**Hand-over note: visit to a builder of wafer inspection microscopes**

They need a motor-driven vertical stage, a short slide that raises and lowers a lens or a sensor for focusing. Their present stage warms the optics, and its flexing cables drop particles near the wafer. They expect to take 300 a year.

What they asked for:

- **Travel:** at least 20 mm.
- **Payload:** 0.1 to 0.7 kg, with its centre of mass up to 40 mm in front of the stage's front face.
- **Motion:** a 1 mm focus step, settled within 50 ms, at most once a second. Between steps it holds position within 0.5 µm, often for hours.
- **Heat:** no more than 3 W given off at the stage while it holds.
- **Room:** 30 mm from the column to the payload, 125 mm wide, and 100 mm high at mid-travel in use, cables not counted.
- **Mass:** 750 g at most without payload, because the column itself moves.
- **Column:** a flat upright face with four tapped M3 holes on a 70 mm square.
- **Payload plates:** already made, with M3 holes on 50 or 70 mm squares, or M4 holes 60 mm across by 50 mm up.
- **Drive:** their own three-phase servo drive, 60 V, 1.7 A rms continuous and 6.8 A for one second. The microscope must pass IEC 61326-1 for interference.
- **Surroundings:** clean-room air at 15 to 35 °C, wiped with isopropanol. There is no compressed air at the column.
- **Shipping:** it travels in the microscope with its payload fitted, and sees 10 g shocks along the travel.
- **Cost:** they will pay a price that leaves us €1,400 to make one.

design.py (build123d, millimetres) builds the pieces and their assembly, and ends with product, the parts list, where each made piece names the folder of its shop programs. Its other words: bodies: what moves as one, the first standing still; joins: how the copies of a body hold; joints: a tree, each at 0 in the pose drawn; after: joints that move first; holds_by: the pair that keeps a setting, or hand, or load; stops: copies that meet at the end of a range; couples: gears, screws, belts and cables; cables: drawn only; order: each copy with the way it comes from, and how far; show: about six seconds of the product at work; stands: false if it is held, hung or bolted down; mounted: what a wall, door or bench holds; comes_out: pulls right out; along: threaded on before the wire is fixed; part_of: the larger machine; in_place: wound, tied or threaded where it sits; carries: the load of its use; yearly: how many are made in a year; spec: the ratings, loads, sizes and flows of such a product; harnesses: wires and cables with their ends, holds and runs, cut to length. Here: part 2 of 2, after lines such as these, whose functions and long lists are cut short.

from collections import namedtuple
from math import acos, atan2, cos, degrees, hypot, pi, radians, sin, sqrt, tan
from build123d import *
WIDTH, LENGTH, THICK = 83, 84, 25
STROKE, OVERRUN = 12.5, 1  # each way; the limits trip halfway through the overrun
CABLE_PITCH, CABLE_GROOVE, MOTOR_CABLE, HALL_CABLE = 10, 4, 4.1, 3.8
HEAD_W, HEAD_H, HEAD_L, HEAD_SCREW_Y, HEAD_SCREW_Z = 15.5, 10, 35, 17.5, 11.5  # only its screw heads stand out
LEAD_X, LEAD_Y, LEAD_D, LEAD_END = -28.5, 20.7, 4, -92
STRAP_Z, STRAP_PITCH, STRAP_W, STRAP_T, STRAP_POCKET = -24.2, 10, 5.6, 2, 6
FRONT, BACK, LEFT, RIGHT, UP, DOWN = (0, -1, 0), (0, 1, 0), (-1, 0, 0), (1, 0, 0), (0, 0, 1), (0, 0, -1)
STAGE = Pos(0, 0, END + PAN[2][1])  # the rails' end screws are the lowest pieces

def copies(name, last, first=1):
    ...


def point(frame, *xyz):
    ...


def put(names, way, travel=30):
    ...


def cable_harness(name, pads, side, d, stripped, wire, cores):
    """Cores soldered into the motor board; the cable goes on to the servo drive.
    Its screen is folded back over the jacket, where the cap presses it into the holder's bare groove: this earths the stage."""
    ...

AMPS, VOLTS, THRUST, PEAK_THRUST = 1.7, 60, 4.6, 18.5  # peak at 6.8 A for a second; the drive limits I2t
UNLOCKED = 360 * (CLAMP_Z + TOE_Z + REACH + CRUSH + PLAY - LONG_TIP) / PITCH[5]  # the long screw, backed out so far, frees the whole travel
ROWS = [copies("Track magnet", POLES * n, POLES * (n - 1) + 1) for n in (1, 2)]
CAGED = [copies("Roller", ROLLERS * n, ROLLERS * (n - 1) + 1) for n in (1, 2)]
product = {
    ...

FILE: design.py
    "order": [
        {"put": ["Base-1"]},
        *[put([f"Rail-{n}", f"Rail-{n + 2}", f"Cage-{n}", f"Pinion-{n}", *CAGED[n - 1]], FRONT) for n in (1, 2)],  # as delivered, in mesh
        put(copies("Inner rail screw", 10), BACK), put(copies("End screw", 8)[::2], UP), put(copies("End screw", 8)[1::2], DOWN),
        *[{"group": f"row {n}", "steps": [{"put": [f"Back iron-{n}"]}, *[put([name], way) for name in ROWS[n - 1]]]}
          for n, way in ((1, BACK), (2, FRONT))],  # a comb spaces the magnets until the glue has set
        {"group": "track", "steps": [  # a screw fixture lowers the second row against the pull of the first
            {"put": ["Track spacer-1"]}, put(["@row 1"], FRONT), put(copies("Iron screw", 4), FRONT),
            put(["@row 2"], BACK), put(copies("Iron screw", 8, 5), BACK)]},
        {"group": "slide", "steps": [
            {"put": ["Carriage-1"]}, put(copies("Dowel", 2), RIGHT), put(copies("Bumper", 2), BACK),
            put(["@track"], BACK), put(copies("Track screw", 3), BACK), put(["Limit bar-1"], BACK),
            put(copies("Bar screw", 2) + copies("Limit magnet", 2), BACK), put(["Scale-1"], BACK)]},
        put(["@slide"], FRONT), put(copies("Outer rail screw", 9), FRONT),
        put(copies("Preload screw", 4), RIGHT),  # to 100 N, with base and carriage bolted to flat plates as they will be in use
        {"group": "coil unit", "steps": [
            {"put": ["Motor board-1"]}, *[put([name], FRONT) for name in copies("Coil", 3)], put(["Coil holder-1"], RIGHT),
            {"put": ["Potting-1"], "in_place": "poured"}, put(["Cable cap-1"], LEFT), put(["Cap screw-1"], LEFT)]},
        put(["@coil unit"], DOWN, 80), put(copies("Countersunk screw", 3), BACK),
        put(["Readhead-1"], BACK), put(copies("Readhead screw", 2), LEFT),
        put(["Cable strap-1"], BACK), put(copies("Countersunk screw", 5, 4), BACK),
        put(["Ring clamp-1"], RIGHT), put(copies("Button screw", 2), RIGHT, 40), put(["Sleeve-1"], UP, 70), put(["Pinch screw-1"], FRONT),
        {"group": "core", "steps": [{"put": ["Rod magnet-1"]}, put(["Tip magnet-1"], UP), put(["Rod filler-1"], DOWN)]},
        {"group": "rod", "steps": [{"put": ["Rod tube-1"]}, put(["Rod plug-2"], UP), put(["@core"], DOWN, 80), put(["Rod plug-1"], DOWN)]},
        put(["@rod"], UP, 90), put(["Bracket-1"], BACK), {"put": copies("Button screw", 4, 3), "path": [[11, 0, 0], [0, 20, 0]]},
        put(["Rod screw-1"], UP), put(["Rod screw-2"], DOWN), put(["Long screw-1"], UP, 45)],
    "harnesses": [
        cable_harness("Motor", "J1", 1, MOTOR_CABLE, 8, "AWG24 PTFE", [("U", "brown", AMPS), ("V", "white", AMPS), ("W", "green", AMPS)]),
        cable_harness("Hall", "J2", -1, HALL_CABLE, 10, "AWG28 PTFE", [
            ("HA", "green", 0.005), ("HB", "yellow", 0.005), ("HC", "grey", 0.005), ("+5V", "red", 0.02), ("GND", "black", 0.02)]),
        {"name": "Encoder", "after": "Readhead screw-1",
         "ends": {"head": {"on": "Readhead-1", "by": "lead", "at": point(STAGE, LEAD_X, LEAD_Y, -HEAD_L / 2), "out": DOWN},
                  "drive": {"by": "open", "at": point(STAGE, LEAD_X, LEAD_Y, LEAD_END), "out": UP}},
         "holds": {"strap": {"by": "Cable strap-1", "at": point(STAGE, LEAD_X, LEAD_Y, STRAP_Z), "along": DOWN, "after": "Cable strap-1"}},
         "runs": [["head", -HEAD_L / 2 - STRAP_Z, "strap", STRAP_Z - LEAD_END, "drive"]],
         "cables": [{"kind": "screened encoder cable", "d": LEAD_D, "from": "head", "to": "drive", "amps": 0.2}]}],
    "show": [{"move": {"lock": UNLOCKED}, "seconds": 1},
             *[{"move": {"lift": to}, "seconds": seconds} for to, seconds in ((STROKE, 1.1), (-STROKE, 1.8), (-4, 0.7), (4, 0.7), (0, 0.7))]],
    "carries": [{"on": ["Carriage-1"], "newtons": 8}],
    "stands": False,
    "mounted": ["Base-1"],
    "part_of": "wafer inspection microscope",
    "spec": {
        "size": [None, THICK, None], "grams": 563, "volts": VOLTS, "watts": 3.2, "range_c": [15, 35],
        "mates": [["Base-1", "holes 70"], ["Carriage-1", "holes 70"], ["Carriage-1", "holes 50"]],
        "work": [{"drive": "lift", "by": "motor", "out": "lift", "travel": 2 * STROKE, "newtons": THRUST, "rated": PEAK_THRUST}],
        "loads": [{"on": "Carriage-1", "newtons": PEAK_THRUST, "way": UP}]},
}
